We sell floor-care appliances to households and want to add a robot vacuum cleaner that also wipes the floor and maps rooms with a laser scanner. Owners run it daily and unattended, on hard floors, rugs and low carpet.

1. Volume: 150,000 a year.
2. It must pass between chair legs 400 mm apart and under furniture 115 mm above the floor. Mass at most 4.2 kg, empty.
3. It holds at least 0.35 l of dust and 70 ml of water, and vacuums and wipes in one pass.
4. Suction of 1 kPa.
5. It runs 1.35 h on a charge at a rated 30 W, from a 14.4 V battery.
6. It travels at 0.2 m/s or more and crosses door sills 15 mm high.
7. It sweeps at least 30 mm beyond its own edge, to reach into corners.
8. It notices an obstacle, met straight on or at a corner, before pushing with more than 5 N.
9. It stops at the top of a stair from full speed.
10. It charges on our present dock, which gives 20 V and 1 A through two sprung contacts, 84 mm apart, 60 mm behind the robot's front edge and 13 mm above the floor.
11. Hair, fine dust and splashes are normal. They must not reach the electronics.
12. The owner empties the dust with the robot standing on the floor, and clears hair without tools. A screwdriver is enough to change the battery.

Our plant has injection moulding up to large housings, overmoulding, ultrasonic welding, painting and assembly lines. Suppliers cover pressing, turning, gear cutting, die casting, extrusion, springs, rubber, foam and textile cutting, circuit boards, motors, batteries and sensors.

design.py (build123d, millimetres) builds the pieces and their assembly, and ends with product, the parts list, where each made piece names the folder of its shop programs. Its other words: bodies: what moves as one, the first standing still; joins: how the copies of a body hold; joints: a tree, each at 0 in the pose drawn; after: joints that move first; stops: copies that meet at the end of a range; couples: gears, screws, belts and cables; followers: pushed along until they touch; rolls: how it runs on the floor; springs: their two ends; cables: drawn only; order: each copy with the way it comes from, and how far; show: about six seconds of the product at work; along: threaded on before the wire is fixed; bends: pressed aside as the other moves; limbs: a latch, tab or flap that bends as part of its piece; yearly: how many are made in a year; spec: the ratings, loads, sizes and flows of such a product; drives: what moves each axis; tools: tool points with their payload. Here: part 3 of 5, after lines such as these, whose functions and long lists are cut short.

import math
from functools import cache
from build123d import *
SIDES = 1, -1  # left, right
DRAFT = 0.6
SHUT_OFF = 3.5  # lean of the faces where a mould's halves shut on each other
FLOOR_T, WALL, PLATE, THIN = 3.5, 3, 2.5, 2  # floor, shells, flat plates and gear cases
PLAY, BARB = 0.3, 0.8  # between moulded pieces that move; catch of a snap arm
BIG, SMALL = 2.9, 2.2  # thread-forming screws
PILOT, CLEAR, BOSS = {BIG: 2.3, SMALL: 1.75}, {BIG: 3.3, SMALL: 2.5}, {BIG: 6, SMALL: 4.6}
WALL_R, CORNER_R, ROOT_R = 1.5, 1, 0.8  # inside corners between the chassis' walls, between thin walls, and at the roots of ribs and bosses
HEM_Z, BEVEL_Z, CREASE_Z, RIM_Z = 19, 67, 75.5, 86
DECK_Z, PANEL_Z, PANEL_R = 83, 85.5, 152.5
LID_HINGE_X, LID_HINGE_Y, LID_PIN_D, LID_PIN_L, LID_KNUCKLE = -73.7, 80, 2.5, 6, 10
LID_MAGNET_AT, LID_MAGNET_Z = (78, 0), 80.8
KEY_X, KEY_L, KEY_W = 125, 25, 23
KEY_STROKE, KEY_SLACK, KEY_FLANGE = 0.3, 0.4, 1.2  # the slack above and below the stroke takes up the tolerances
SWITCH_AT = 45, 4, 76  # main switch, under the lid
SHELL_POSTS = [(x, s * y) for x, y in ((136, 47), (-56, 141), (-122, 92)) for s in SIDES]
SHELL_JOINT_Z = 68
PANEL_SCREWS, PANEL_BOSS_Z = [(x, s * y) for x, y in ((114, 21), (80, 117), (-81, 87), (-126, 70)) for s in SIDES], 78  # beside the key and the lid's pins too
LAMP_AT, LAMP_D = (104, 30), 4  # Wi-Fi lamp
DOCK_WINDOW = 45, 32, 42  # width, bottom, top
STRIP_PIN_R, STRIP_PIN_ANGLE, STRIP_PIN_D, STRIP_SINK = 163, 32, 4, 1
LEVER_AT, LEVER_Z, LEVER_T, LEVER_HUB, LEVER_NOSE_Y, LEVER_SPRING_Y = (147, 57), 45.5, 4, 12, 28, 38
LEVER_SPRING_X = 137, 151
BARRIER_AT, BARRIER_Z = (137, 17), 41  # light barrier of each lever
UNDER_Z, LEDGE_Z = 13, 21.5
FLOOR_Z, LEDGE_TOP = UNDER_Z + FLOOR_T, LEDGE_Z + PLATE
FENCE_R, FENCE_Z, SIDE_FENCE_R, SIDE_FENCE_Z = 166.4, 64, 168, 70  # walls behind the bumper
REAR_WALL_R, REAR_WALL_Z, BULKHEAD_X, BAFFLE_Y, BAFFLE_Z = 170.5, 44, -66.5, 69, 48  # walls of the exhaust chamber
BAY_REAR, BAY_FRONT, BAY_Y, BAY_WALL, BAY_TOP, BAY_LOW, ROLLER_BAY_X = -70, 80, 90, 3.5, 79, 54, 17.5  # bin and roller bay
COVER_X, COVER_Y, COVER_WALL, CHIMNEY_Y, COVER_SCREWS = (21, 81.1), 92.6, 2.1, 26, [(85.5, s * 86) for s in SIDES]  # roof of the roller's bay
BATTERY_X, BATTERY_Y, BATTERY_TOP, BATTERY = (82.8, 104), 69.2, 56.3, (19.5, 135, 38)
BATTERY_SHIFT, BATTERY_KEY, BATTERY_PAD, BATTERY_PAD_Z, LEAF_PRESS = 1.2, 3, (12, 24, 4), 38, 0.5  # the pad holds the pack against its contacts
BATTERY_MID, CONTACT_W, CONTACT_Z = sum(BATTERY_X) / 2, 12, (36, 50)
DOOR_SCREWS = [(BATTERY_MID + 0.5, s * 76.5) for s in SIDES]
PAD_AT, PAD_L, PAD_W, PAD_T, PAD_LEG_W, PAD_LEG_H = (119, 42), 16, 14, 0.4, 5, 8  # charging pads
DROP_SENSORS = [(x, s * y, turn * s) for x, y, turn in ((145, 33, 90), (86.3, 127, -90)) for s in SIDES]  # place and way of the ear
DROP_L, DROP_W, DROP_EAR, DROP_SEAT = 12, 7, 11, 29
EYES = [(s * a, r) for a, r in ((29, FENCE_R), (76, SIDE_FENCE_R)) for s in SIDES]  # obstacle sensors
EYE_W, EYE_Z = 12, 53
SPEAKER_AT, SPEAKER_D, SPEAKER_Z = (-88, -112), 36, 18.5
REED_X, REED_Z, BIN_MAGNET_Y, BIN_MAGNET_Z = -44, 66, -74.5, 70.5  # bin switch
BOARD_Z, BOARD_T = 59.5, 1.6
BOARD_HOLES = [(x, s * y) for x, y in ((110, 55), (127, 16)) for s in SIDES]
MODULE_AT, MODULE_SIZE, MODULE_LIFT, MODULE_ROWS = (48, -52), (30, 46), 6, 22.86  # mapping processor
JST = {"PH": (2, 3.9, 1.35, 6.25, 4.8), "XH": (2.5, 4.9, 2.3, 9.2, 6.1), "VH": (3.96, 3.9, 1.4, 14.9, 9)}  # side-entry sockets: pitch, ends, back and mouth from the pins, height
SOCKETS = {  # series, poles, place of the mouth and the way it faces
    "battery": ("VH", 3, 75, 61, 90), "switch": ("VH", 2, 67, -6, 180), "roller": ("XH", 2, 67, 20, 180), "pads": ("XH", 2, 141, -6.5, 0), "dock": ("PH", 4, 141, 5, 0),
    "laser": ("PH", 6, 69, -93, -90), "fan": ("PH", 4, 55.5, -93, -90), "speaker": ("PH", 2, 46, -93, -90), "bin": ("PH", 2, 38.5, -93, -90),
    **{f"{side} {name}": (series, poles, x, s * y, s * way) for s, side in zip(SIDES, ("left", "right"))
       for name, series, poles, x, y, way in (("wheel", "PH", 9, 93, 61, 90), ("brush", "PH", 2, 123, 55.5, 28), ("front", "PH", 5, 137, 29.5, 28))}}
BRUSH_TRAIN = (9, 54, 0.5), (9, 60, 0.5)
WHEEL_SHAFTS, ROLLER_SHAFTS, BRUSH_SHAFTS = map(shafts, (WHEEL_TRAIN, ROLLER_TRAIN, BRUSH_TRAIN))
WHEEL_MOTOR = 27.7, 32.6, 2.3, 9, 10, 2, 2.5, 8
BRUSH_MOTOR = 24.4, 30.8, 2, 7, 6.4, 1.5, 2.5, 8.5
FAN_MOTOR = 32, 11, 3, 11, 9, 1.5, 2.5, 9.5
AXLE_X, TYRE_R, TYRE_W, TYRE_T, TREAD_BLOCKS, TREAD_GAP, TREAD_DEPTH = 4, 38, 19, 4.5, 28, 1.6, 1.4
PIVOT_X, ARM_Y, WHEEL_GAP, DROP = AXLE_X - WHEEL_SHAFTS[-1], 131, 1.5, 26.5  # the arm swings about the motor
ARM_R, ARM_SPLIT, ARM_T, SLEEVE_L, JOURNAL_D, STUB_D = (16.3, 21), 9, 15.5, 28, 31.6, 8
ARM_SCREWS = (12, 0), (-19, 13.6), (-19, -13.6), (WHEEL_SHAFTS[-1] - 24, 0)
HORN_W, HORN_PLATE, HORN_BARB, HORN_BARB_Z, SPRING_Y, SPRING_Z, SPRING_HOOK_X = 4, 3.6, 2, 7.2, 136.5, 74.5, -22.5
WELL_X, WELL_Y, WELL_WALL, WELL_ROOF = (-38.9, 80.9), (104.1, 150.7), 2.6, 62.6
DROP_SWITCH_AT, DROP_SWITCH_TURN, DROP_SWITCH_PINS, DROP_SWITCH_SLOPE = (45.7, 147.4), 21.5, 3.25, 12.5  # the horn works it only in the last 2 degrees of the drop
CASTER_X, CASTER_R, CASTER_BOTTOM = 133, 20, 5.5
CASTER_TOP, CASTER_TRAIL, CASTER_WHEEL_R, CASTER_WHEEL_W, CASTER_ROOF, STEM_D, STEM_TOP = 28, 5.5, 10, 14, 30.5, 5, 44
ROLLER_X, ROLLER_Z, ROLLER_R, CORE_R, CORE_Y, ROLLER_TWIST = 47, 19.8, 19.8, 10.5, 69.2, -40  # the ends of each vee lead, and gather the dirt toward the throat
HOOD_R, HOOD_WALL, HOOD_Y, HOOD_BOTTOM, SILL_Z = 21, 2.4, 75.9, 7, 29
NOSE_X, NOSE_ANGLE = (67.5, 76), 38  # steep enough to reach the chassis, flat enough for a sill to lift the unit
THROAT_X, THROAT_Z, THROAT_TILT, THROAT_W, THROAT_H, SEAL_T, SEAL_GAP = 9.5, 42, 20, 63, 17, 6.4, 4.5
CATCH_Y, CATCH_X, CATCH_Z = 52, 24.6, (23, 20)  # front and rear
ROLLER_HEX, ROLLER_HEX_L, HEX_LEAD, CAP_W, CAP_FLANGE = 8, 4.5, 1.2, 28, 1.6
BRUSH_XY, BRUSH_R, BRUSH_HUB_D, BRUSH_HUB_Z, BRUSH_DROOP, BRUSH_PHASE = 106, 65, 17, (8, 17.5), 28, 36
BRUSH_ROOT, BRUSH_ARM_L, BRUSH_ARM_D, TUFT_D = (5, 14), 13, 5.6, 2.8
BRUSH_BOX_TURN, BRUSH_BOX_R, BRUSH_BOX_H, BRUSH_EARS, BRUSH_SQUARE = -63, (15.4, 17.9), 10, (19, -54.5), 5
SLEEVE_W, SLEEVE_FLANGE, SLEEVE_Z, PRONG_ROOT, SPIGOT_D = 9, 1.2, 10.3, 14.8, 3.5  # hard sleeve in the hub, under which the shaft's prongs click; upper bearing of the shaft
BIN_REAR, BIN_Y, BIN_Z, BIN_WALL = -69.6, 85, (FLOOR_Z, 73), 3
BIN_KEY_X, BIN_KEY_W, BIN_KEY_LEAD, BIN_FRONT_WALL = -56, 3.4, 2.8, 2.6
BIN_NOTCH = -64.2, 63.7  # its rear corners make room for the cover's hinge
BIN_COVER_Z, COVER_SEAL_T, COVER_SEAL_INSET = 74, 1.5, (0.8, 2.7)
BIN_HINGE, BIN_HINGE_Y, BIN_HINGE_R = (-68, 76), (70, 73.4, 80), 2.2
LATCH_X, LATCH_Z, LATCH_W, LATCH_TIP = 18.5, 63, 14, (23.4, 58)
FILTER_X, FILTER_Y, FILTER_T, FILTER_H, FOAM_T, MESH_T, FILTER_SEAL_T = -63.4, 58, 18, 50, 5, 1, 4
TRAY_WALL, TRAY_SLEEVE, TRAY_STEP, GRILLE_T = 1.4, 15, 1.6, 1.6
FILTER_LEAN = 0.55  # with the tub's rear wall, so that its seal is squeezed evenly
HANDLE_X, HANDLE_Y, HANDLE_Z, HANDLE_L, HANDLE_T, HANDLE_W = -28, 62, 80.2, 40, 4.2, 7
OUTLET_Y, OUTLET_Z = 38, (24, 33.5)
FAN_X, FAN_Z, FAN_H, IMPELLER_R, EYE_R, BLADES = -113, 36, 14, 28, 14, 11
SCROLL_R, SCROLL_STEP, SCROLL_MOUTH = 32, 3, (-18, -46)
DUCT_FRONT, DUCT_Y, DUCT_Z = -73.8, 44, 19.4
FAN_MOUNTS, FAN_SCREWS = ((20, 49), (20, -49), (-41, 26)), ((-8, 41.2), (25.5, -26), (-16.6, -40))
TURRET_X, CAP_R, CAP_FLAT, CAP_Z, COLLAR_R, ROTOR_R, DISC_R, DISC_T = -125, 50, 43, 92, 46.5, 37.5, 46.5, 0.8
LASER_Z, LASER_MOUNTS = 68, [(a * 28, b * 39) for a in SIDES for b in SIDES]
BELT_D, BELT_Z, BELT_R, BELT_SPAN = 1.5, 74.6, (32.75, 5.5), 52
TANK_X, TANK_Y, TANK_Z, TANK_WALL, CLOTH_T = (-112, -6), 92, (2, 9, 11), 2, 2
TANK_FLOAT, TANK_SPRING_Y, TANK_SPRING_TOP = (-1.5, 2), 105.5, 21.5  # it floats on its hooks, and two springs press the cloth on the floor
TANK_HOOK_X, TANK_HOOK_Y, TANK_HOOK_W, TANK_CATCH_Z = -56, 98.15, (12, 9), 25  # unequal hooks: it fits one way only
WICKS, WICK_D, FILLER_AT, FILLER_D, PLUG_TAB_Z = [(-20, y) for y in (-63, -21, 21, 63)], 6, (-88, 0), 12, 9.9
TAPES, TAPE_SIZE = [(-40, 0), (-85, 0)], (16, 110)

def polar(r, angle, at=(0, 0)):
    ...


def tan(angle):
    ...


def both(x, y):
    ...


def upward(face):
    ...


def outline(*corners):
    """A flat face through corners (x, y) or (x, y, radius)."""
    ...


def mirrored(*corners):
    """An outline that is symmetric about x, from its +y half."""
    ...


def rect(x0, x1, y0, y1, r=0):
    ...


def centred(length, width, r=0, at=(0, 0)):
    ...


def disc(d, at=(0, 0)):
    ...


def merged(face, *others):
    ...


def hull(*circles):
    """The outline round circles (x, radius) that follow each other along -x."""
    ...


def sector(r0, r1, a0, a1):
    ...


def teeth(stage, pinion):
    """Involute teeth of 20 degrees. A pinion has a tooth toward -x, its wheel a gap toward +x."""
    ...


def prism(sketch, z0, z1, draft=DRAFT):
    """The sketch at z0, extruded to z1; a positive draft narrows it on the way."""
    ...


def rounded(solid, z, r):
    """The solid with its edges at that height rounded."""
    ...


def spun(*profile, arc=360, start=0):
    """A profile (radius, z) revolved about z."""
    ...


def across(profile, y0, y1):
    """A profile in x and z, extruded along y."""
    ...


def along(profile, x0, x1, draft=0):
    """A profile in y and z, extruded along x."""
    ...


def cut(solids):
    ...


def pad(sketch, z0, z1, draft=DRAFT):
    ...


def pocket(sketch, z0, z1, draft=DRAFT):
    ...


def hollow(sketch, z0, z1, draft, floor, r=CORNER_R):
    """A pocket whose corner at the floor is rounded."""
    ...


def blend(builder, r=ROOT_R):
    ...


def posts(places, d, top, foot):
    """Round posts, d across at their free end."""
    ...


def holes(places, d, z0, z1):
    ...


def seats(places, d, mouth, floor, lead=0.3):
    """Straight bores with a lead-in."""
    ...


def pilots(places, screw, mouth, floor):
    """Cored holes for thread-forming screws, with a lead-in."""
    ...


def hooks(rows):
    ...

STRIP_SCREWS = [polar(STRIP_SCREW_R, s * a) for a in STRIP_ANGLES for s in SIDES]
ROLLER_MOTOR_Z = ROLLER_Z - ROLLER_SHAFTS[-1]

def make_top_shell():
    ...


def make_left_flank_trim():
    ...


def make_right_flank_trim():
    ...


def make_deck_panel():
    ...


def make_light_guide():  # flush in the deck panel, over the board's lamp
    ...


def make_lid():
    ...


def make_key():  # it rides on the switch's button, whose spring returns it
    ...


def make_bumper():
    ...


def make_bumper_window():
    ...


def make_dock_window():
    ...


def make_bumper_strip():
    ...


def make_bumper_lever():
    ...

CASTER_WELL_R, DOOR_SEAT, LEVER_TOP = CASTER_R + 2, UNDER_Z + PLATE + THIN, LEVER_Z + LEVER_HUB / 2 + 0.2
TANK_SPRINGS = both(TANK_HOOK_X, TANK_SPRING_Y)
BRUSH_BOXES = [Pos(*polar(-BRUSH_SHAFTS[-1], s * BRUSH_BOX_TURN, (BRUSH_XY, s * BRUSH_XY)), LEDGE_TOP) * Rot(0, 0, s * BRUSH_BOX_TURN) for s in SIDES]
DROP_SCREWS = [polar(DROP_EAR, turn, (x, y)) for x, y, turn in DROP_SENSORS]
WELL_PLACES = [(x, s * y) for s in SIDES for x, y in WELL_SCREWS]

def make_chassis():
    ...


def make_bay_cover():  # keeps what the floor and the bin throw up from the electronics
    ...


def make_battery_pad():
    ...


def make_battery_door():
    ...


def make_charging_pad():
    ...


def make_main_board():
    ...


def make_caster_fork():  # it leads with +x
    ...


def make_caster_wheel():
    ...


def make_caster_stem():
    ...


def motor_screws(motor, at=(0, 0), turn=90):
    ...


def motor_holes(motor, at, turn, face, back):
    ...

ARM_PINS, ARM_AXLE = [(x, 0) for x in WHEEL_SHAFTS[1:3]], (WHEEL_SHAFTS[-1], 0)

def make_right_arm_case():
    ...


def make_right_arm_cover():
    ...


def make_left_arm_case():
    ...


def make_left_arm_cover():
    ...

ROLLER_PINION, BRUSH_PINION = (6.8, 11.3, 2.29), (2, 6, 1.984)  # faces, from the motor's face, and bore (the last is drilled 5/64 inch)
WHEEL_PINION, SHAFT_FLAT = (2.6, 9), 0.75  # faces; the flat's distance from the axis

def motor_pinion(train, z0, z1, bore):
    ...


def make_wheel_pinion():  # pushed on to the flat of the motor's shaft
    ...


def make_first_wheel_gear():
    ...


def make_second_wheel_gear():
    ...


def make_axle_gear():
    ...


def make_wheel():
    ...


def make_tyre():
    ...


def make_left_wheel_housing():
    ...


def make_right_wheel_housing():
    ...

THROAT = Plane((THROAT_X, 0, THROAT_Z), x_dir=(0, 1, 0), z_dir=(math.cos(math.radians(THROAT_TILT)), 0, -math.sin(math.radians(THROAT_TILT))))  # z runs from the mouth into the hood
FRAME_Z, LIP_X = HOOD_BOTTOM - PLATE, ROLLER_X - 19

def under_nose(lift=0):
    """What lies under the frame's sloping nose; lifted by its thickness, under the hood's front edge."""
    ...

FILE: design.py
FRAME_HOOKS = [(Pos(ROLLER_X, s * CATCH_Y), way * (CATCH_X - 0.08), -way, foot, z - 0.1, 8, BARB) for way, foot, z in zip(SIDES, (HOOD_BOTTOM + 1.5, HOOD_BOTTOM), CATCH_Z) for s in SIDES]


def make_roller_frame():
    with BuildPart() as frame:
        x, lug = ROLLER_X - CATCH_X - 4, -HOOD_Y - CAP_FLANGE - 0.2
        pad(rect(x, NOSE_X[1], lug - 3, HOOD_Y, 3), FRAME_Z, HOOD_BOTTOM, 0)
        add(under_nose(PLATE) & prism(rect(ROLLER_X, NOSE_X[1], lug - 3, HOOD_Y), HOOD_BOTTOM, ROLLER_Z, 0))  # its nose rises into the chassis' opening
        pad(rect(ROLLER_X - 8, ROLLER_X + 8, lug - 2.4, lug), HOOD_BOTTOM, HOOD_BOTTOM + 5)  # keeps the bearing cap in
        pad([centred(4.4, 2, at=(ROLLER_X + way * 18, HOOD_WALL + 0.8 - HOOD_Y)) for way in SIDES], HOOD_BOTTOM, HOOD_BOTTOM + 4, 3)  # tongues inside the hood's end take the cap's thrust
        pocket(centred(31.5, 2 * CORE_Y + 5, 2, (ROLLER_X, 0)), FRAME_Z, HOOD_BOTTOM, 0)
        hooks(FRAME_HOOKS)
        cut([under_nose(), across(outline((x + 3.2, FRAME_Z), (x, HOOD_BOTTOM - 1), (x, FRAME_Z)), -BAY_Y, BAY_Y)])  # ramps for a sill
    return frame.part


LIP_SECTION = [(1.5, 0), (-3.5, 0), (-3.5, -1), (-1.5, -1), (-3.4, 0.3 - FRAME_Z), (-2.4, 0.3 - FRAME_Z), (0, -1), (1.5, -1)]


def make_roller_lip():
    with BuildPart() as lip:
        pad(outline(*LIP_SECTION), -CORE_Y, CORE_Y, 0)
    return lip.part


def make_throat_seal():
    with BuildPart() as seal:
        pad(centred(THROAT_W + 12, THROAT_H + 12, 5) - centred(THROAT_W, THROAT_H, 2), 0, SEAL_T, 0)
    return seal.part


# Side brushes. A gearbox's origin lies under its motor, and the output along -x.


def brush_box_outline(inset=0):
    return hull((0, BRUSH_BOX_R[0] - inset), (BRUSH_SHAFTS[-1], BRUSH_BOX_R[1] - inset))


BRUSH_PIN, BRUSH_OUT, BRUSH_BOX_EARS = (BRUSH_SHAFTS[1], 0), (BRUSH_SHAFTS[2], 0), [(x, 0) for x in BRUSH_EARS]


def brush_box_plan():
    return merged(brush_box_outline(), hull(*[(x, 3.4) for x in BRUSH_EARS]))


def make_brush_gear_case():
    with BuildPart() as case:
        pad(brush_box_plan(), BRUSH_BOX_H, BRUSH_BOX_H - THIN, 0)
        pad(brush_box_outline(), BRUSH_BOX_H - THIN, 0)
        hollow(brush_box_outline(1.8), BRUSH_BOX_H, 1.8, DRAFT, 1.8)
        posts([BRUSH_OUT], 12, -5, 0)
        pocket(disc(8.2, BRUSH_OUT), 1.8, -5, 0.55)
        posts([BRUSH_PIN], 4, -1.5, 0)
        seats([BRUSH_PIN], 1.53, 1.8, -0.6, 0.2)
        holes(BRUSH_BOX_EARS, CLEAR[BIG], 0, BRUSH_BOX_H)
    return case.part

def make_brush_gear_cover():
    top = BRUSH_BOX_H + THIN
    with BuildPart() as cover:
        pad(brush_box_plan(), BRUSH_BOX_H, top, 0)
        posts([BRUSH_OUT], 5, 6.4, BRUSH_BOX_H)  # keeps the output gear down
        add(Pos(*BRUSH_OUT) * spun((0, 6.4), (SPIGOT_D / 2, 6.4), (SPIGOT_D / 2, 3.7), (SPIGOT_D / 2 - 0.3, 3.4), (0, 3.4)))  # its second bearing, level with the teeth
        rim = brush_box_outline(1.85) - brush_box_outline(2.85)
        pad([rim & rect(4, 20, -20, 20), rim & rect(-60, BRUSH_OUT[0] - 5, -20, 20)], BRUSH_BOX_H, BRUSH_BOX_H - 1.2, 0)  # locate it in the case
        pad(disc(4, BRUSH_PIN), top, top + 0.6, 0)
        seats([BRUSH_PIN], 1.53, BRUSH_BOX_H, top - 0.4, 0.2)
        motor_holes(BRUSH_MOTOR, (0, 0), 90, top, BRUSH_BOX_H)
        holes(BRUSH_BOX_EARS, CLEAR[BIG], BRUSH_BOX_H, top)
    return cover.part


def make_brush_pinion():
    return motor_pinion(BRUSH_TRAIN, *BRUSH_PINION)


def make_brush_step_gear():
    with BuildPart() as gear:
        pad(teeth(BRUSH_TRAIN[0], False), 6.7, 9.4, 0)
        pad(teeth(BRUSH_TRAIN[1], True), 2, 6.7, 0)
        pad(disc(4.4), 9.4, BRUSH_BOX_H - 0.2, 0)
        holes([(0, 0)], 1.6, 0, BRUSH_BOX_H)
    return gear.part


PRONG_T, PRONG_W, PRONG_TIP = 0.9, 3, BRUSH_HUB_Z[0] + 0.5


def make_brush_drive_gear():
    x, catch = BRUSH_SQUARE / 2 - 0.05, SLEEVE_Z + 0.1
    prong = outline((x, PRONG_ROOT), (x, catch), (x + 0.55, catch - 0.45), (x + 0.55, catch - 0.65), (x - 0.2, PRONG_TIP), (x - PRONG_T + 0.05, PRONG_TIP), (x - PRONG_T - 0.05, PRONG_ROOT))
    with BuildPart() as gear:
        pad(teeth(BRUSH_TRAIN[1], False), 2.2, 6.2, 0)
        pocket(disc(24) - disc(8), 6.2, 4.4, 0)
        pad(disc(11), 2.2, 1.9, 0)
        pad(disc(8), 1.9, BRUSH_HUB_Z[1] - LEDGE_TOP, 0.55)
        pad(centred(BRUSH_SQUARE, BRUSH_SQUARE, 0.5), BRUSH_HUB_Z[1] - LEDGE_TOP, PRONG_ROOT - LEDGE_TOP, 0.55)
        add([Pos(0, 0, -LEDGE_TOP) * Rot(0, 0, turn) * across(prong, -PRONG_W / 2, PRONG_W / 2) for turn in (0, 180)])
        seats([(0, 0)], SPIGOT_D + 0.1, 6.2, 3.1, 0.2)
        pocket(disc(3), 3.1, -5.5, 1)
    return gear.part


BRUSH_SOCKET = polar(BRUSH_ARM_L, -BRUSH_DROOP, BRUSH_ROOT)  # where the bristles leave the hub's arm


def brush_arm(d, start, end):
    way = Vector(*polar(1, -BRUSH_DROOP))
    return Plane((BRUSH_ROOT[0], 0, BRUSH_ROOT[1]), z_dir=(way.X, 0, way.Y), x_dir=(0, 1, 0)).location * prism(disc(d), start, end, 0)


def sleeve_body():
    z = BRUSH_HUB_Z[1] - SLEEVE_FLANGE
    return prism(disc(13), z, BRUSH_HUB_Z[1], 0).fuse(prism(centred(SLEEVE_W, SLEEVE_W, 1), z, SLEEVE_Z, 1))


def make_brush_sleeve():  # takes the torque in the soft hub
    with BuildPart() as sleeve:
        add(sleeve_body())
        pocket(centred(BRUSH_SQUARE + 0.05, BRUSH_SQUARE + 0.05, 0.3), BRUSH_HUB_Z[1], SLEEVE_Z, -0.55)
        pocket(centred(BRUSH_SQUARE + 0.7, BRUSH_SQUARE + 0.7, 0.6), BRUSH_HUB_Z[1], BRUSH_HUB_Z[1] - 0.3, 44)
    return sleeve.part


def make_side_brush():
    z0, z1 = BRUSH_HUB_Z
    with BuildPart() as hub:
        add(spun((0, z0), (BRUSH_HUB_D / 2, z0, 2), (BRUSH_HUB_D / 2, z1 - 2), (BRUSH_HUB_D / 2 - 1, z1), (0, z1)))
        for turn in 0, 180:
            add(Rot(0, 0, turn) * brush_arm(BRUSH_ARM_D, 0, BRUSH_ARM_L))
            cut(Rot(0, 0, turn) * brush_arm(TUFT_D, 5, BRUSH_ARM_L))
        cut(sleeve_body())
        holes([(0, 0)], 7.4, z0, SLEEVE_Z)  # room for the prongs' barbs
    return hub.part


def make_bristle_tuft():
    (x, z), way = BRUSH_SOCKET, polar(1, -BRUSH_DROOP)
    rows = [(x, z, BRUSH_DROOP, TUFT_D, TUFT_D), (x + 6 * way[0], z + 6 * way[1], 25, 3, 2.7), (32, 2.3, 10, 3.6, 2.4), (48, 1.3, 2, 5, 2), (BRUSH_R, 1, 0, 6.5, 1.7)]  # place, droop, width, height
    with BuildPart() as tuft:
        add(brush_arm(TUFT_D, 5, BRUSH_ARM_L))
        add(Solid.make_loft([Pos(x, 0, z) * Rot(0, 90 + droop, 0) * Rot(0, 0, 90) * Wire.make_ellipse(wide / 2 - 0.02, high / 2 - 0.03) for x, z, droop, wide, high in rows]))
    return tuft.part


def make_felt_washer():  # fills the gap against hair without being squeezed
    with BuildPart() as washer:
        pad(disc(14) - disc(8), 0, 1.5, 0)
    return washer.part


# Dust bin

BIN_FACE = THROAT.offset(-SEAL_GAP)


def bin_front(z):
    return BIN_FACE.origin.X + (z - BIN_FACE.origin.Z) * tan(THROAT_TILT)


def bin_plan(z, inset=0):
    """The tub's outline at a height; it narrows downward."""
    d, (x, y) = inset + (BIN_Z[1] - z) * tan(DRAFT), BIN_NOTCH
    front = bin_front(z) - min(inset, BIN_FRONT_WALL) / math.cos(math.radians(THROAT_TILT))
    return mirrored((front, BIN_Y - d, 5 - inset), (x + d, BIN_Y - d, 5 - inset), (x + d, y - d, 0.5 + inset / 2), (BIN_REAR + d, y - d, max(3.5 - inset, WALL_R + 0.1)))


def bin_body(inset=0):
    """The tub; with an inset, the room inside it."""
    return Solid.make_loft([Pos(0, 0, z) * bin_plan(z, inset).outer_wire() for z in (BIN_Z[0] + inset, BIN_Z[1])], ruled=True)


BIN_FLOOR, FILTER_FRONT = BIN_Z[0] + BIN_WALL, FILTER_X + FILTER_T + FOAM_T + MESH_T
TRAY_Y, TRAY_H, TRAY_FRONT = FILTER_Y + TRAY_WALL, FILTER_H + 2 * TRAY_WALL, FILTER_FRONT + GRILLE_T
FILTER_Z, WEDGE_X, WEDGE_Y = BIN_FLOOR + TRAY_H / 2 + 0.2, TRAY_FRONT + 0.3 + TRAY_H / 2 * tan(FILTER_LEAN), FILTER_Y - 1.5


def key_leads():
    """Chamfers on the tops of the bin's keys."""
    y, z = BAY_Y - 0.5, BIN_Z[1]
    return [along(outline((s * (y - BIN_KEY_LEAD), z), (s * y, z - BIN_KEY_LEAD), (s * y, z)), BIN_KEY_X - BIN_KEY_W / 2, BIN_KEY_X + BIN_KEY_W / 2) for s in SIDES]


def make_bin():
    top, (hx, hz), (y0, y1, _) = BIN_Z[1], BIN_HINGE, BIN_HINGE_Y
    with BuildPart() as tub:
        add(bin_body())
        pad([rect(bin_front(LATCH_Z) - 1, LATCH_X, y - 0.9, y + 0.9) for y in (-5, 0, 5)], top, LATCH_Z)  # catch for the cover's latch
        pad([rect(BIN_KEY_X - BIN_KEY_W / 2, BIN_KEY_X + BIN_KEY_W / 2, s * (BIN_Y - 1.5), s * (BAY_Y - 0.5)) for s in SIDES], top, BIN_Z[0])  # keys that guide it in its bay
        cut(key_leads())
        for s in SIDES:  # eyes of the cover's hinge
            add(across(outline((hx - BIN_HINGE_R, top), (BIN_NOTCH[0] + 1, top), (BIN_NOTCH[0] + 1, top - 10), (hx - BIN_HINGE_R + 0.1, top - 3)), s * y0, s * y1) & prism(rect(hx - 5, hx + 6, s * y0, s * y1), top, top - 11))
            add(across(outline((hx - BIN_HINGE_R, top), *[(hx + way * (BIN_HINGE_R - 0.05), hz + BIN_HINGE_R, 2.1) for way in (-1, 1)], (hx + BIN_HINGE_R, top)), s * y0, s * y1) & prism(rect(hx - 5, hx + 6, s * y0, s * y1), top, hz + 3))
        cut(across(disc(2.15, BIN_HINGE), -BIN_Y, BIN_Y))
        cut(rounded(bin_body(BIN_WALL), BIN_FLOOR, WALL_R))
        cut(across(outline((BIN_REAR, BIN_Z[0]), (BIN_REAR + 2.8, BIN_Z[0]), (BIN_REAR, BIN_Z[0] + 2.8)), -BIN_Y, BIN_Y))  # leads it past the fan's gasket
        lean = (BIN_COVER_Z - BIN_FLOOR) * tan(0.55)
        for s in SIDES:  # guides of the filter's frame; the ribs before it wedge it back on to its seal, and stop the cover
            y = TRAY_Y + 0.2 + lean
            pad(rect(BIN_NOTCH[0] + 2, WEDGE_X + lean + 0.6, s * y, s * (y + 1.2)), top, BIN_FLOOR, -0.55)
            pad(rect(WEDGE_X + lean, WEDGE_X + lean + 1.4, s * (WEDGE_Y - 2), s * (y + 1.2)), BIN_COVER_Z, BIN_FLOOR, -0.55)
        cut(along(centred(THROAT_W - 2, THROAT_H - 4, 2, (0, BIN_FACE.origin.Z)), BIN_FACE.origin.X + 4, BIN_FACE.origin.X - 7, 1))
        cut(along(rect(-OUTLET_Y, OUTLET_Y, *OUTLET_Z, 2), BIN_REAR - 1, BIN_REAR + 4, 1))
    return tub.part


def make_cover_seal():  # on the tub's rim
    with BuildPart() as seal:
        pad(bin_plan(BIN_Z[1], COVER_SEAL_INSET[0]) - bin_plan(BIN_Z[1], COVER_SEAL_INSET[1]), 0, COVER_SEAL_T, 0)
    return seal.part


LATCH = (Location(), LATCH_X + 0.1, -1, BIN_COVER_Z, LATCH_Z - 0.05, LATCH_W, 0)


def make_bin_cover():  # hinged at the rear; a fingertip under the tab at the front frees it
    z0, z1, (hx, hz), (_, y0, y1) = BIN_COVER_Z, BIN_COVER_Z + BIN_WALL, BIN_HINGE, BIN_HINGE_Y
    with BuildPart() as cover:
        pad(merged(bin_plan(BIN_Z[1]) & rect(BIN_REAR + COVER_SEAL_INSET[0], 30, -BIN_Y, BIN_Y), rect(LATCH_X - 8, LATCH_X + 2, -LATCH_W / 2 - 3.5, LATCH_W / 2 + 3.5, 1)), z0, z1, 0)
        inner, front = BIN_WALL + PLAY, bin_front(z0 - 5) - BIN_FRONT_WALL - 1.4
        pad([rect(WEDGE_X + 4, front - 1, s * (BIN_Y - inner), s * (BIN_Y - inner - 1.8)) for s in SIDES] + [rect(front - 1.8, front, 6 - BIN_Y, BIN_Y - 6)], z0, z0 - 5)  # rim that locates and stiffens it
        blend(cover, 0.4)  # clear of the seal
        for s in SIDES:
            eye = outline((hx - BIN_HINGE_R, z0), (hx - BIN_HINGE_R + 0.05, hz + BIN_HINGE_R, 2.1), (BIN_NOTCH[0], hz + BIN_HINGE_R), (BIN_NOTCH[0] + 3, z1), (BIN_NOTCH[0] + 3, z0))
            add(across(eye, s * y0, s * y1) & prism(rect(hx - 5, hx + 9, s * (y0 + PLAY), s * y1), z0, hz + 3))
            pad(rect(HANDLE_X - 3.5, HANDLE_X + 3.5, s * (HANDLE_Y - 4.3), s * (HANDLE_Y - PLAY)), z1, HANDLE_Z + 2.6)  # lugs for the handle
            cut([across(disc(2.15, (HANDLE_X, HANDLE_Z)), s * (HANDLE_Y - 5), s * HANDLE_Y), across(disc(1.98, BIN_HINGE), s * y0, s * BIN_Y)])
        hooks([LATCH])
        (x, z), root = LATCH_TIP, LATCH_Z - 1.2
        add(across(outline((LATCH_X + 1.4, root), (x, z), (x - 0.1, z - 1.6), (LATCH_X + 0.55, root - 1.2), (LATCH_X + 0.55, root)), -LATCH_W, LATCH_W) & prism(centred(20, LATCH_W, at=(x, 0)), z0, z - 2, SHUT_OFF))  # tab
        pad(centred(32, 46, 8, (HANDLE_X + 16, 0)), z0, z1 - 12.4, 8)  # dish for two fingers under the handle
        blend(cover, WALL_R)
        hollow(centred(28, 42, 6, (HANDLE_X + 16, 0)), z1, z1 - 10, 8, z1 - 10, WALL_R)
        pad(centred(6.4, 13.2, 1, (REED_X, BIN_MAGNET_Y)), BIN_MAGNET_Z - 6.5, z0, -DRAFT)
        pocket(centred(3.1, 10.1, at=(REED_X, BIN_MAGNET_Y)), BIN_MAGNET_Z - 5, z1, -0.55)  # magnet 10 x 3, its field along the reed
        pad([rect(HANDLE_X + HANDLE_L - 8, HANDLE_X + HANDLE_L - 4, s * 30, s * 32) for s in SIDES], z1, HANDLE_Z - HANDLE_T / 2, 0)  # rests for the handle
        pad([rect(WEDGE_X - 8, WEDGE_X - 2, s * 40, s * 42) for s in SIDES], z0, FILTER_Z + TRAY_H / 2 + 0.2, 0)  # ribs that keep the filter's frame down
    return cover.part


def make_bin_handle():  # its origin is on the hinge
    with BuildPart() as handle:
        bail = mirrored((HANDLE_L - 13, HANDLE_Y, 6), (-2.2, HANDLE_Y), (-2.2, HANDLE_Y + HANDLE_W), (HANDLE_L - 2, HANDLE_Y + HANDLE_W, 12))
        for s in SIDES:
            pad(bail, 0, s * HANDLE_T / 2, 2)
        cut(across(disc(1.98), -HANDLE_Y - HANDLE_W, HANDLE_Y + HANDLE_W))
    return handle.part


def make_filter_frame():  # holds mesh, foam and fine filter as one unit; z runs forward from the fine filter's front
    grille, front = FOAM_T + MESH_T, FOAM_T + MESH_T + GRILLE_T
    width, height = 2 * (FILTER_Y - TRAY_STEP), FILTER_H - 2 * TRAY_STEP
    with BuildPart() as frame:
        pad(centred(2 * TRAY_Y, TRAY_H, 1.5), -TRAY_SLEEVE, front, 0.55)
        pocket(centred(2 * FILTER_Y - 0.06, FILTER_H - 0.06), 0, -3, 0)  # grips the fine filter
        pocket(centred(2 * FILTER_Y + 0.1, FILTER_H + 0.1), -3, -TRAY_SLEEVE, -0.55)
        pocket(centred(width, height, 1), grille, 0, -0.55)
        pocket([centred(25.5, 20.5, 1.5, (x, y)) for x in (-40.5, -13.5, 13.5, 40.5) for y in (-11, 11)], grille, front, 0)
        lean, y = TRAY_H * tan(0.55 + FILTER_LEAN), TRAY_H / 2 - 1
        add([along(outline((-y, front), (y, front), (y, front + 0.3 + lean), (2 - y, front + 0.3)), s * (WEDGE_Y - 1), s * (WEDGE_Y + 1)) for s in SIDES])  # runners
        pad(centred(30, 1.6, at=(0, y - 0.6)), front, front + 6)  # grip
    return frame.part


def filter_sheet(t):
    with BuildPart() as sheet:
        pad(centred(2 * (FILTER_Y - TRAY_STEP), FILTER_H - 2 * TRAY_STEP, 1), 0, t, 0)
    return sheet.part


def make_filter_seal():  # all round between the fine filter and the tub's rear wall
    with BuildPart() as seal:
        pad(centred(2 * FILTER_Y, FILTER_H, 2) - centred(2 * FILTER_Y - 6, FILTER_H - 6, 1), 0, FILTER_SEAL_T, 0)
    return seal.part


def make_foam_filter():
    return filter_sheet(FOAM_T)


def make_mesh_filter():
    return filter_sheet(MESH_T)


FLAP_W, FLAP_H, FLAP_T = THROAT_W + 4, THROAT_H + 12, 0.5


def make_inlet_flap():
    with BuildPart() as flap:
        pad(centred(FLAP_W, FLAP_H, 2), 0, FLAP_T, 0)
    return flap.part


# Fan. Its origin is on the impeller's axis.


def scroll(inset=0, past=0):
    """A four-centre spiral with its outlet."""
    h = SCROLL_STEP / 2
    arcs = [Edge.make_three_point_arc(*[polar(SCROLL_R + k * SCROLL_STEP - inset, 180 + 90 * k + a, at) for a in (0, 45, 90)]) for k, at in enumerate(((h, -h), (h, h), (-h, h), (-h, -h)))]
    spiral = upward(Face(Wire(arcs + [Edge.make_line(arcs[-1] @ 1, arcs[0] @ 0)])))
    return merged(spiral, rect((arcs[-1] @ 1).X, SCROLL_MOUTH[0] - inset, SCROLL_MOUTH[1] - past, -h))


def duct_outline(inset=0):
    x = DUCT_FRONT - FAN_X - inset
    return mirrored((x, DUCT_Y - inset, 3 - inset), (x - 9 + inset, DUCT_Y - inset, 6 - inset), (-22 + inset, 17 - inset, 14 - inset))


def make_fan_duct():
    with BuildPart() as duct:
        pad(duct_outline(), FAN_Z, DUCT_Z)
        hollow(duct_outline(THIN), FAN_Z, DUCT_Z + THIN, DRAFT, DUCT_Z + THIN)
        cut(along(rect(-OUTLET_Y, OUTLET_Y, *OUTLET_Z, 2), DUCT_FRONT - FAN_X + 1, DUCT_FRONT - FAN_X - 3, 1))
    return duct.part


def make_fan_volute():
    floor, top = FAN_Z + THIN, FAN_Z + FAN_H
    with BuildPart() as volute:
        pad(scroll(), FAN_Z, top)
        pad([duct_outline()] + [Rot(0, 0, math.degrees(math.atan2(y, x))) * hull((math.hypot(x, y), 5.5), (25, 8)) for x, y in FAN_MOUNTS], FAN_Z, floor, 0)
        pad([disc(BOSS[SMALL] + 0.6, at) for at in FAN_SCREWS], FAN_Z, top)
        pad(duct_outline(THIN + 0.15) - duct_outline(THIN + 0.9), FAN_Z, FAN_Z - 1.2, 0)  # locates the duct for the weld
        hollow(scroll(THIN, 3), top, floor, DRAFT, floor)
        seats([(0, 0)], 2 * EYE_R, FAN_Z, floor, 1)
        holes(FAN_MOUNTS, 7, FAN_Z, floor)
        pilots(FAN_SCREWS, SMALL, top, floor)
    return volute.part


def make_fan_cover():
    z0, z1 = FAN_Z + FAN_H, FAN_Z + FAN_H + THIN
    with BuildPart() as cover:
        pad(merged(scroll(), *[disc(6, at) for at in FAN_SCREWS]), z0, z1, 0)
        holes(FAN_SCREWS, CLEAR[SMALL], z0, z1)
        motor_holes(FAN_MOTOR, (0, 0), 90, z1, z0)
    return cover.part


def make_impeller():
    foot, back = FAN_Z + THIN + 0.6, FAN_Z + FAN_H - 4
    with BuildPart() as impeller:
        pad(disc(2 * IMPELLER_R), back, back + 1.4, 0)
        camber = [(EYE_R - 2, 0), (20.5, -23), (IMPELLER_R - 0.8, -42)]  # backward-curved
        sides = [Edge.make_three_point_arc(*[polar(r, a + s * math.degrees(0.75 / r)) for r, a in camber]) for s in SIDES]
        blade = upward(Face(Wire.combine(sides + [Edge.make_line(sides[0] @ t, sides[1] @ t) for t in (0, 1)])[0]))
        pad([Rot(0, 0, k * 360 / BLADES) * blade for k in range(BLADES)], foot, back, -DRAFT)
        add(spun((0, back), (4, back), (3, back - 5), (0, back - 5)))
        seats([(0, 0)], FAN_MOTOR[2] - 0.03, back + 1.4, back - 5, 0.2)
    return impeller.part


GASKET_T, GASKET_W = 6, 3  # narrow, so that the bin slides past it lightly
EXHAUST_R, EXHAUST_T, EXHAUST_ARC, EXHAUST_Z = 169.9, 5, 56, (REAR_WALL_Z + 0.2, 69)


def make_fan_gasket():
    with BuildPart() as gasket:
        height = OUTLET_Z[1] - OUTLET_Z[0]
        pad(centred(2 * (OUTLET_Y + GASKET_W), height + 2 * GASKET_W, 2 + GASKET_W) - centred(2 * OUTLET_Y, height, 2), 0, GASKET_T, 0)
    return gasket.part


def make_exhaust_foam():  # a strip behind all the vents, where the air is slow
    with BuildPart() as foam:
        pad(sector(EXHAUST_R - EXHAUST_T, EXHAUST_R, 180 - EXHAUST_ARC, 180 + EXHAUST_ARC), *EXHAUST_Z, 0)
    return foam.part


# Water tank

TANK_SPRING = 6, 0.45, TANK_SPRING_TOP - TANK_Z[2]  # outside, wire, fitted length
TANK_HOOKS = [(Pos(TANK_HOOK_X, 0) * Rot(0, 0, 90), s * TANK_HOOK_Y, s, TANK_Z[2], TANK_CATCH_Z - TANK_FLOAT[0] - PLAY, width, BARB) for s, width in zip(SIDES, TANK_HOOK_W)]


def tank_outline(inset=0):
    return mirrored((TANK_X[1] - inset, TANK_Y - inset, 8 - inset), (TANK_X[0] + inset, TANK_Y - inset, 48 - inset))


def make_tank():
    z0, z1 = TANK_Z[:2]
    with BuildPart() as tank:
        pad(tank_outline(), z1, z0, 8)
        hollow(tank_outline(TANK_WALL), z1, z0 + TANK_WALL, 8, z0 + TANK_WALL)
        pad([centred(70, 1.2, at=(-62, y)) for y in (-42, 42)] + [centred(1.2, 50, at=(-58, 0))], z1, z0 + TANK_WALL, -DRAFT)  # baffles
        blend(tank, 0.5)
        holes(WICKS, WICK_D - 0.6, z0, z0 + TANK_WALL)
        pocket([centred(TAPE_SIZE[0] + 0.6, TAPE_SIZE[1] + 0.6, 1, at) for at in TAPES], z0, z0 + 0.8, 0)
    return tank.part


def make_tank_top():
    z0, z1 = TANK_Z[1:]
    with BuildPart() as top:
        pad(merged(tank_outline(), centred(20, 2 * TANK_SPRING_Y + 9, 3, (TANK_HOOK_X, 0))), z0, z1, 0)
        pad([disc(TANK_SPRING[0] - 2 * TANK_SPRING[1] + 0.04, at) for at in TANK_SPRINGS], z1, z1 + 3, 5)  # the springs' end coils grip these
        pocket([disc(2.2, at) for at in TANK_SPRINGS], z1 + 3, z1, 2)
        pad(tank_outline(TANK_WALL + 0.3) - tank_outline(TANK_WALL + 1.5), z0, z0 - 1.2, 0)  # locates it for the weld
        posts([FILLER_AT], FILLER_D + 7.4, z0 - 2.5, z0)
        holes([FILLER_AT], FILLER_D + 4.4, z1, z0)
        holes([FILLER_AT], FILLER_D, z0, z0 - 2.5)
        pad(centred(13, 11, 2, (FILLER_AT[0] + 13.5, FILLER_AT[1])), z0, z0 - 1, 0)
        pocket(centred(18, 8, 2, (FILLER_AT[0] + 9, FILLER_AT[1])), z1, PLUG_TAB_Z - 0.1, 0)  # room for the plug's tab and a nail
        hooks(TANK_HOOKS)
    return top.part


def make_tank_plug():
    z, r, top = TANK_Z[1], FILLER_D / 2 + 0.25, TANK_Z[2] - 0.2
    with BuildPart() as plug:
        add(spun((0, top), (r + 1.6, top), (r + 1.6, z), (r, z), (r, z - 3), (r - 0.6, z - 3.8), (r - 1.8, z - 3.8), (r - 1.9, z), (0, z)))
        pad(rect(0, 13, -3, 3, 2), PLUG_TAB_Z, top, 0)
        holes([(0, 0)], 1, z, top)  # lets air in as the wicks draw
    return plug.part


def make_wick():
    with BuildPart() as wick:
        pad(disc(WICK_D), 0, 4, 0)
    return wick.part


def make_cloth():
    with BuildPart() as cloth:
        pad(tank_outline(1), 0, CLOTH_T, 0)
    return cloth.part


# Springs and bought parts

WHEEL_SPRING = 7, 0.8, PIVOT_X - HORN_W / 2 - SPRING_HOOK_X  # outside, wire, fitted length
PLUG_OUT = 2
LEVER_SPRING = 4.6, 0.45, LEVER_SPRING_X[1] - LEVER_SPRING_X[0] - 0.05


def ring(outside, bore, z0, z1):
    with BuildPart() as tube:
        pad(disc(outside) - disc(bore), z0, z1, 0)
    return tube.part


def make_wheel_spring():
    return ring(WHEEL_SPRING[0], WHEEL_SPRING[0] - 2 * WHEEL_SPRING[1], 0, WHEEL_SPRING[2])


def make_tank_spring():
    return ring(TANK_SPRING[0], TANK_SPRING[0] - 2 * TANK_SPRING[1], 0, TANK_SPRING[2])


def make_lever_spring():
    return ring(LEVER_SPRING[0], LEVER_SPRING[0] - 2 * LEVER_SPRING[1], 0, LEVER_SPRING[2])


@cache
def make_screw(d, length):
    head, high = {BIG: (5.5, 2.4), SMALL: (4.2, 1.8), 2.5: (5, 2.1), 2: (4, 1.6)}[d]
    tip, point = (0.1 * d, 0.8 * d) if d in PILOT else (d / 2 - 0.3, 0.3)
    with BuildPart() as screw:
        add(spun((0, -length), (tip, -length), (d / 2, point - length), (d / 2, 0), (head / 2, 0), (head / 2, 0.5 * high), (0.32 * head, high), (0, high)))
        pocket([centred(0.55 * head, 0.12 * head), centred(0.12 * head, 0.55 * head)], high, 0.4 * high, 0)
    return screw.part


@cache
def make_dowel(d, length):
    with BuildPart() as dowel:
        pad(disc(d), 0, length, 0)
        chamfer(dowel.edges().filter_by(GeomType.CIRCLE), 0.2)
    return dowel.part


def make_motor(motor, through=False):
    d, length, shaft, reach, boss, high, thread, offset = motor
    with BuildPart() as can:
        pad(disc(d), 0, 2.5 - length, 0)
        fillet(can.edges().group_by(Axis.Z)[-1], 0.9)
        pad(disc(d - 1), 2.5 - length, -length, 0)
        pad(disc(boss), 0, high, 0)
        if not through:
            pad([disc(boss)] + [centred(0.4, 2.6, at=(s * d / 3, 0)) for s in SIDES], -length, -length - 2.5, 0)  # rear bearing and terminals
        holes([(0, 0)], shaft + 0.04, high, -length if through else -3)
        holes(motor_screws(motor, turn=0), thread, 0, -5)
    return can.part


def make_motor_shaft(motor, through=False):  # an encoder motor's has a flat; the others' knurl, 0.1 over the diameter, is left smooth
    with BuildPart() as shaft:
        pad(disc(motor[2]), -motor[1] - 4.5 if through else -2.9, motor[3], 0)
        chamfer(shaft.edges().group_by(Axis.Z)[-1], 0.2)
        if through:
            pocket(rect(SHAFT_FLAT, 2, -2, 2), WHEEL_PINION[0], motor[3], 0)
    return shaft.part


def make_encoder_board():
    back = -WHEEL_MOTOR[1]
    with BuildPart() as board:
        pad(disc(26) - disc(5), back, back - 1, 0)
        pad([centred(1.6, 4, at=(9, 0)), centred(4, 1.6, at=(0, -9)), centred(3.6, 10, at=(-10, 0))], back - 1, back - 4.4, 0)  # two Hall sensors and the socket
    return board.part


def make_belt():
    (big, small), r = BELT_R, BELT_D / 2
    path = hull((0, big), (-BELT_SPAN, small)).outer_wire()
    with BuildPart() as belt:
        add(Solid.sweep(Face(Wire.make_circle(r, Plane(path @ 0, z_dir=path % 0))), path, is_frenet=False))
    return belt.part


def make_drop_switch():
    with BuildPart() as case:
        pad(rect(-6.4, 6.4, -1.5, 5, 0.4), -2.9, 2.9, 0)
        pad([centred(0.5, 3.5, at=(x, -3.25)) for x in (-5.08, 0, 5.08)], -0.6, 0.6, 0)
        holes([(s * DROP_SWITCH_PINS, 0) for s in SIDES], 2, -2.9, 2.9)
        holes([(-5.4, 5.3)], 1.3, -1.7, 1.7)
    return case.part


def make_drop_switch_lever():  # hinged at its origin
    with BuildPart() as lever:
        pad(merged(disc(1.2), rect(0, 10.8, -0.15, 0.15)), -1.6, 1.6, 0)
    return lever.part


def make_battery():
    with BuildPart() as pack:
        add(across(centred(BATTERY[0], BATTERY[2], 9), -BATTERY[1] / 2, BATTERY[1] / 2))
        pocket(centred(2 * BATTERY_KEY + 0.6, 2 * BATTERY_KEY + 2, at=(BATTERY[0] / 2, -BATTERY[1] / 2)), -BATTERY[2], BATTERY[2], 0)  # key groove
    return pack.part


def make_battery_contacts():
    with BuildPart() as contacts:
        pad(rect(-CONTACT_W / 2, CONTACT_W / 2, BATTERY_Y + 0.3, BATTERY_Y + 5), *CONTACT_Z, 0)
    return contacts.part


def make_battery_leaf():  # as it stands free: the pack presses it back
    (z0, z1), root, tip = CONTACT_Z, BATTERY_Y + 0.3, BATTERY_SHIFT + BATTERY[1] / 2 - LEAF_PRESS
    face = [(root - 0.25, z0 + 0.5), (root - 0.25, z0 + 2.5), (tip, z1 - 4), (tip + 0.4, z1 - 3)]
    with BuildPart() as leaf:
        add(along(outline(*face, *[(y + 0.25, z) for y, z in reversed(face)]), -1.2, 1.2))
    return leaf.part


def make_drop_sensor():  # its ear lies toward +x
    with BuildPart() as sensor:
        pad(centred(DROP_L, DROP_W), 0, -7.5, 0)
        pad(merged(centred(DROP_L + 3, DROP_W + 3, 1.5), hull((DROP_EAR, 2.6), (4, 2.6))), 0, THIN, 0)
        pad(centred(7, 4, at=(-2, 0)), THIN, 5, 0)
        holes([(DROP_EAR, 0)], CLEAR[SMALL], 0, THIN)
        holes([(-3, 0), (3, 0)], 4, -7.5, -6)
    return sensor.part


def make_eye(height=9, lenses=(4.5,)):  # it looks along +x
    with BuildPart() as eye:
        pad(rect(-4, -0.2, -EYE_W / 2, EYE_W / 2), 0, height, 0)
        add([along(disc(3, (s * 3, z)), -0.2, 0.2, 20) for s in SIDES for z in lenses])
    return eye.part


def make_light_barrier():  # its screw is at the origin, its slot opens toward +x, and its beam lies 2 inside the mouth
    with BuildPart() as barrier:
        pad(rect(-3, 10, -3, 3, 1), 0, THIN, 0)
        pad(rect(3.5, 12.5, -4, 4), 0, 9, 0)
        pocket(rect(5.5, 13, -5, 5), 3, 6, 0)
        holes([(0, 0)], CLEAR[SMALL], 0, THIN)
    return barrier.part


def make_speaker():  # it sounds toward -z
    with BuildPart() as speaker:
        add(spun((0, 2), (SPEAKER_D / 2 - 2.4, 0.8), (SPEAKER_D / 2 - 2.4, 0), (SPEAKER_D / 2, 0), (SPEAKER_D / 2, 1.5), (14.5, 3), (8, 3), (8, 5.5), (0, 5.5)))
    return speaker.part


def make_box(length, width, height):
    with BuildPart() as box:
        pad(centred(length, width), 0, height, 0)
    return box.part


def make_mapping_module():
    with BuildPart() as module:
        pad(centred(*MODULE_SIZE, 1), MODULE_LIFT, MODULE_LIFT + 1.2, 0)
        pad([centred(2.5, 25.4, at=(s * MODULE_ROWS / 2, 0)) for s in SIDES], 0, MODULE_LIFT, 0)
        pad(centred(24, 30, 1, (0, 4)), MODULE_LIFT + 1.2, MODULE_LIFT + 4, 0)
    return module.part


def make_plug(series, poles):  # the mouth faces +x at the origin; the soldered socket and the plug that pulls out of it are one piece
    pitch, ends, back, mouth, height = JST[series]
    with BuildPart() as plug:
        length = (poles - 1) * pitch + ends
        pad(rect(-back - mouth, 0, -length / 2, length / 2), 0, height, 0)
        pad(rect(0, PLUG_OUT, 0.4 - length / 2, length / 2 - 0.4), 0.5, height - 0.3, 0)
        pad(rect(-3, PLUG_OUT, -0.8, 0.8), height - 0.3, height + 0.3, 0)  # key
    return plug.part


def make_key_switch():
    with BuildPart() as switch:
        pad(centred(6, 6), 0, 3.5, 0)
        holes([(0, 0)], 3.6, 3.5, 2.5 - KEY_STROKE)
    return switch.part


def make_main_switch():
    with BuildPart() as switch:
        pad(centred(19, 12.7), 0, -11, 0)
        pad([centred(0.8, 4.8, at=(s * 3.5, 0)) for s in SIDES], -11, -17, 0)
        pad(centred(21, 15, 1), 0, 2, 0)
        add(across(outline((-8, 2), (8.3, 2), (8.3, 5), (0, 3), (-8, 2.6)), -5, 5))
    return switch.part


def make_fine_filter():
    with BuildPart() as cassette:
        pad(centred(2 * FILTER_Y, FILTER_H) - centred(2 * FILTER_Y - 6, FILTER_H - 6), 0, FILTER_T, 0)
        folds = [(3 - FILTER_Y + k * (FILTER_Y - 3) / 12, 1 + (FILTER_T - 3) * (k % 2)) for k in range(25)]
        add(across(outline(*folds, *[(x, z + 1.4) for x, z in reversed(folds)]), 3 - FILTER_H / 2, FILTER_H / 2 - 3))
    return cassette.part


def make_grommet():
    with BuildPart() as grommet:
        add(spun((2.5, -2), (4.7, -2), (4.7, 0), (3.5, 0), (3.5, THIN), (4.7, THIN), (4.7, 3.6), (2.5, 3.6)))
    return grommet.part


def make_camera():  # it looks along +z
    with BuildPart() as camera:
        pad(disc(13), -5, 5, 0)
        pad(disc(11), 5, 9, 0)
        pad(centred(17, 14), -5, -8, 0)
    return camera.part


def make_index_sensor():
    with BuildPart() as sensor:
        pad(centred(7, 4), 0, -4.5, 0)
        pocket(centred(2.8, 5), -2.4, -4.5, 0)
    return sensor.part


# Places

FLIP = Rot(180, 0, 0)
FORWARD = Plane.YZ.location  # a piece's z along +x, its x along +y
TURRET, FAN = Pos(TURRET_X, 0), Pos(FAN_X, 0)
ARMS = [Pos(PIVOT_X, s * ARM_Y, TYRE_R) * Rot(-90 * s, 0, 0) for s in SIDES]
AXLES = [arm * Pos(*ARM_AXLE) for arm in ARMS]
WHEEL_MOTORS = [arm * Rot(0, 0, 90) for arm in ARMS]
DROP_SWITCHES = [Pos(DROP_SWITCH_AT[0], s * DROP_SWITCH_AT[1], WELL_ROOF + 2.9) * Rot(90 - 90 * s, 0, 0) * Rot(0, 0, 180 + DROP_SWITCH_TURN) for s in SIDES]
DROP_LEVERS = [switch * Pos(-5.4, 5.3) * Rot(0, 0, DROP_SWITCH_SLOPE) for switch in DROP_SWITCHES]
BRUSH_MOTORS = [box * Pos(0, 0, BRUSH_BOX_H + THIN) * FLIP for box in BRUSH_BOXES]
BRUSHES = [Pos(BRUSH_XY, s * BRUSH_XY) * Rot(0, 0, turn + s * BRUSH_BOX_TURN) for s, turn in zip(SIDES, (BRUSH_PHASE, BRUSH_PHASE + 90))]
CASTER = Pos(CASTER_X, 0) * Rot(0, 0, 180)

CASTER_AXLE = CASTER * Pos(-CASTER_TRAIL, 0, CASTER_WHEEL_R) * Rot(90, 0, 0)
CASE = Plane((ROLLER_X, HOOD_Y, ROLLER_MOTOR_Z), x_dir=(0, 0, 1), z_dir=(0, 1, 0)).location
ROLLER, ROLLER_DRIVE = Pos(ROLLER_X, 0, ROLLER_Z), CASE * Pos(ROLLER_SHAFTS[2], 0)
CAP = ROLLER * Pos(0, -HOOD_Y) * Rot(90, 0, 0)
LASER_DRIVE, FAN_DRIVE = TURRET * Pos(0, BELT_SPAN, LASER_Z), FAN * Pos(0, 0, FAN_Z + FAN_H + THIN) * FLIP * Rot(0, 0, 90)
BOARD_TOP, FILTER = BOARD_Z + BOARD_T, Pos(FILTER_X, 0, FILTER_Z) * Rot(0, -FILTER_LEAN, 0) * FORWARD
REED = Pos(REED_X, (REED_Z - UNDER_Z) * tan(0.55) - BAY_Y - BAY_WALL, REED_Z) * Rot(90 - 0.55, 0, 0)
FLAP = BIN_FACE.location * Pos(0, 3, -BIN_FRONT_WALL - FLAP_T)


def down(places, z, frame=Location()):
    """Screws that point to -z."""
    return [frame * Pos(x, y, z) for x, y in places]


def up(places, z, frame=Location()):
    return [place * FLIP for place in down(places, z, frame)]


def socket(name):
    return Pos(*SOCKETS[name][2:4], BOARD_TOP) * Rot(0, 0, SOCKETS[name][4])


def plugs(series, poles):
    return copies(make_plug(series, poles), [socket(name) for name, row in SOCKETS.items() if row[:2] == (series, poles)])


def copies(piece, places):
    return [place * piece for place in places]


if __name__ == "__main__":
    assembly = Compound(children=[
        Location() * make_chassis(),  # Chassis-1
        Location() * make_top_shell(),  # Top shell-1
        Location() * make_left_flank_trim(),  # Left flank trim-1
        Location() * make_right_flank_trim(),  # Right flank trim-1
        *copies(make_screw(BIG, 13), up(SHELL_POSTS, SHELL_JOINT_Z - 3.5)),  # Shell screw
        Location() * make_deck_panel(),  # Deck panel-1
        *copies(make_screw(SMALL, 6.5), up(PANEL_SCREWS, PANEL_BOSS_Z - THIN)),  # Panel screw
        Pos(*LAMP_AT) * make_light_guide(),  # Light guide-1
        Location() * make_lid(),  # Lid-1
        *copies(make_dowel(LID_PIN_D, LID_KNUCKLE + LID_PIN_L), [Pos(LID_HINGE_X, s * (LID_HINGE_Y - LID_KNUCKLE), DECK_Z) * Rot(-90 * s, 0, 0) for s in SIDES]),  # Lid pin
        *copies(make_dowel(6, 3), [Pos(*LID_MAGNET_AT, LID_MAGNET_Z - z) for z in (0, 3.2)]),  # Lid magnet
        Pos(KEY_X, 0) * make_key(),  # Key-1
        Pos(*SWITCH_AT) * make_main_switch(),  # Main switch-1
        Location() * make_bumper(),  # Bumper-1
        Location() * make_bumper_window(),  # Bumper window-1
        Location() * make_dock_window(),  # Dock window-1
        Location() * make_bumper_strip(),  # Bumper strip-1
        *copies(make_screw(SMALL, 6.5), up(STRIP_SCREWS, HEM_Z + STRIP_SINK)),  # Strip screw
        *copies(make_bumper_lever(), [Pos(LEVER_AT[0], s * LEVER_AT[1], LEVER_Z) * Rot(90 - 90 * s, 0, 0) for s in SIDES]),  # Bumper lever
        *copies(make_screw(SMALL, 6.5), down(both(*LEVER_AT), LEVER_TOP + 0.5)),  # Lever screw
        *copies(ring(6, 2.7, 0, 0.5), down(both(*LEVER_AT), LEVER_TOP)),  # Lever washer
        *copies(make_lever_spring(), [Pos(LEVER_SPRING_X[0] + 0.05, s * LEVER_SPRING_Y, LEVER_Z) * FORWARD for s in SIDES]),  # Lever spring
        *copies(make_light_barrier(), down(both(*BARRIER_AT), BARRIER_Z)),  # Light barrier
        *copies(make_screw(SMALL, 6.5), down(both(*BARRIER_AT), BARRIER_Z + THIN)),  # Barrier screw
        *copies(make_drop_sensor(), [Pos(x, y, DROP_SEAT) * Rot(0, 0, turn) for x, y, turn in DROP_SENSORS]),  # Drop sensor
        *copies(make_screw(SMALL, 6.5), down(DROP_SCREWS, DROP_SEAT + THIN)),  # Sensor screw
        *copies(make_eye(), [Rot(0, 0, a) * Pos(r, 0, EYE_Z) for a, r in EYES]),  # Obstacle sensor
        Pos(FENCE_R, 0, DOCK_WINDOW[1]) * make_eye(30, (5, 25.5)),  # Dock receiver-1
        *copies(make_charging_pad(), down(both(*PAD_AT), UNDER_Z - PAD_T)),  # Charging pad
        Pos(*SPEAKER_AT, SPEAKER_Z) * make_speaker(),  # Speaker-1
        REED * make_box(14, 5, 3),  # Bin switch-1
        Pos(BATTERY_MID, BATTERY_SHIFT, UNDER_Z + THIN + BATTERY[2] / 2) * make_battery(),  # Battery-1
        Pos(BATTERY_MID, 0) * make_battery_contacts(),  # Battery contacts-1
        *copies(make_battery_leaf(), [Pos(BATTERY_MID + x, 0) for x in (-4, 0, 4)]),  # Battery leaf
        Pos(BATTERY_MID - 1, (BATTERY_PAD_Z - UNDER_Z + 1) * tan(0.55) - BATTERY_Y, BATTERY_PAD_Z) * Rot(-90 - 0.55, 0, 0) * make_battery_pad(),  # Battery pad-1
        Location() * make_battery_door(),  # Battery door-1
        *copies(make_screw(BIG, 9.5), up(DOOR_SCREWS, DOOR_SEAT - THIN)),  # Door screw
        Location() * make_bay_cover(),  # Bay cover-1
        *copies(make_screw(BIG, 9.5), down(COVER_SCREWS, BAY_LOW + THIN)),  # Bay cover screw
        Pos(0, 0, BOARD_Z) * make_main_board(),  # Main board-1
        *copies(make_screw(BIG, 9.5), down(BOARD_HOLES, BOARD_TOP)),  # Board screw
        Pos(*MODULE_AT, BOARD_TOP) * make_mapping_module(),  # Mapping module-1
        *plugs("XH", 2),  # Plug XH2
        *plugs("VH", 2),  # Plug VH2
        *plugs("VH", 3),  # Plug VH3
        *plugs("PH", 2),  # Plug PH2
        *plugs("PH", 4),  # Plug PH4
        *plugs("PH", 5),  # Plug PH5
        *plugs("PH", 6),  # Plug PH6
        *plugs("PH", 9),  # Plug PH9
        Pos(KEY_X, 0, BOARD_TOP) * make_key_switch(),  # Key switch-1
        Pos(KEY_X, 0, BOARD_TOP + 2.5) * make_dowel(3.5, 2.5),  # Key switch button-1
        CASTER * make_caster_fork(),  # Caster fork-1
        Pos(CASTER_X, 0, STEM_TOP - 21.5) * make_caster_stem(),  # Caster stem-1
        CASTER_AXLE * make_caster_wheel(),  # Caster wheel-1
        CASTER_AXLE * Pos(0, 0, -18) * make_dowel(3, 36),  # Caster axle-1
        Location() * make_left_wheel_housing(),  # Left wheel housing-1
        Location() * make_right_wheel_housing(),  # Right wheel housing-1
        *copies(make_screw(BIG, 9.5), down(WELL_PLACES, TYRE_R + WALL)),  # Housing screw
        ARMS[0] * make_left_arm_case(),  # Left arm case-1
        ARMS[1] * make_right_arm_case(),  # Right arm case-1
        ARMS[0] * make_left_arm_cover(),  # Left arm cover-1
        ARMS[1] * make_right_arm_cover(),  # Right arm cover-1
        *copies(make_screw(SMALL, 6.5), [p for arm in ARMS for p in down(ARM_SCREWS, ARM_SPLIT + THIN, arm)]),  # Arm screw
        *copies(make_motor(WHEEL_MOTOR, True), WHEEL_MOTORS),  # Wheel motor
        *copies(make_motor_shaft(WHEEL_MOTOR, True), WHEEL_MOTORS),  # Wheel motor shaft
        *copies(make_encoder_board(), ARMS),  # Encoder board
        *copies(ring(14, WHEEL_MOTOR[2], -WHEEL_MOTOR[1] - 4.5, -WHEEL_MOTOR[1] - 1.8), ARMS),  # Encoder disc
        *copies(make_screw(2.5, 5), [p for arm in ARMS for p in down(motor_screws(WHEEL_MOTOR), THIN, arm)]),  # Wheel motor screw
        *copies(make_wheel_pinion(), WHEEL_MOTORS),  # Wheel pinion
        *copies(make_dowel(2, 14), [arm * Pos(*ARM_PINS[0], 0.9) for arm in ARMS]),  # First gear pin
        *copies(make_dowel(2, 16), [arm * Pos(*ARM_PINS[1], -1.1) for arm in ARMS]),  # Second gear pin
        *copies(make_first_wheel_gear(), [arm * Pos(*ARM_PINS[0]) for arm in ARMS]),  # First wheel gear
        *copies(make_second_wheel_gear(), [arm * Pos(*ARM_PINS[1]) for arm in ARMS]),  # Second wheel gear
        *copies(make_axle_gear(), AXLES),  # Axle gear
        *copies(ring(16, 11, 0, 5), [axle * Pos(0, 0, -5) for axle in AXLES]),  # Axle bearing outer
        *copies(ring(10.6, 8, 0, 5), [axle * Pos(0, 0, -5) for axle in AXLES]),  # Axle bearing inner
        *copies(make_wheel(), AXLES),  # Wheel
        *copies(make_tyre(), AXLES),  # Tyre
        *copies(make_screw(BIG, 9.5), [axle * Pos(0, 0, -16) * FLIP for axle in AXLES]),  # Wheel screw
        *copies(make_wheel_spring(), [Pos(SPRING_HOOK_X, s * SPRING_Y, SPRING_Z) * FORWARD for s in SIDES]),  # Wheel spring
        *copies(make_drop_switch(), DROP_SWITCHES),  # Wheel switch
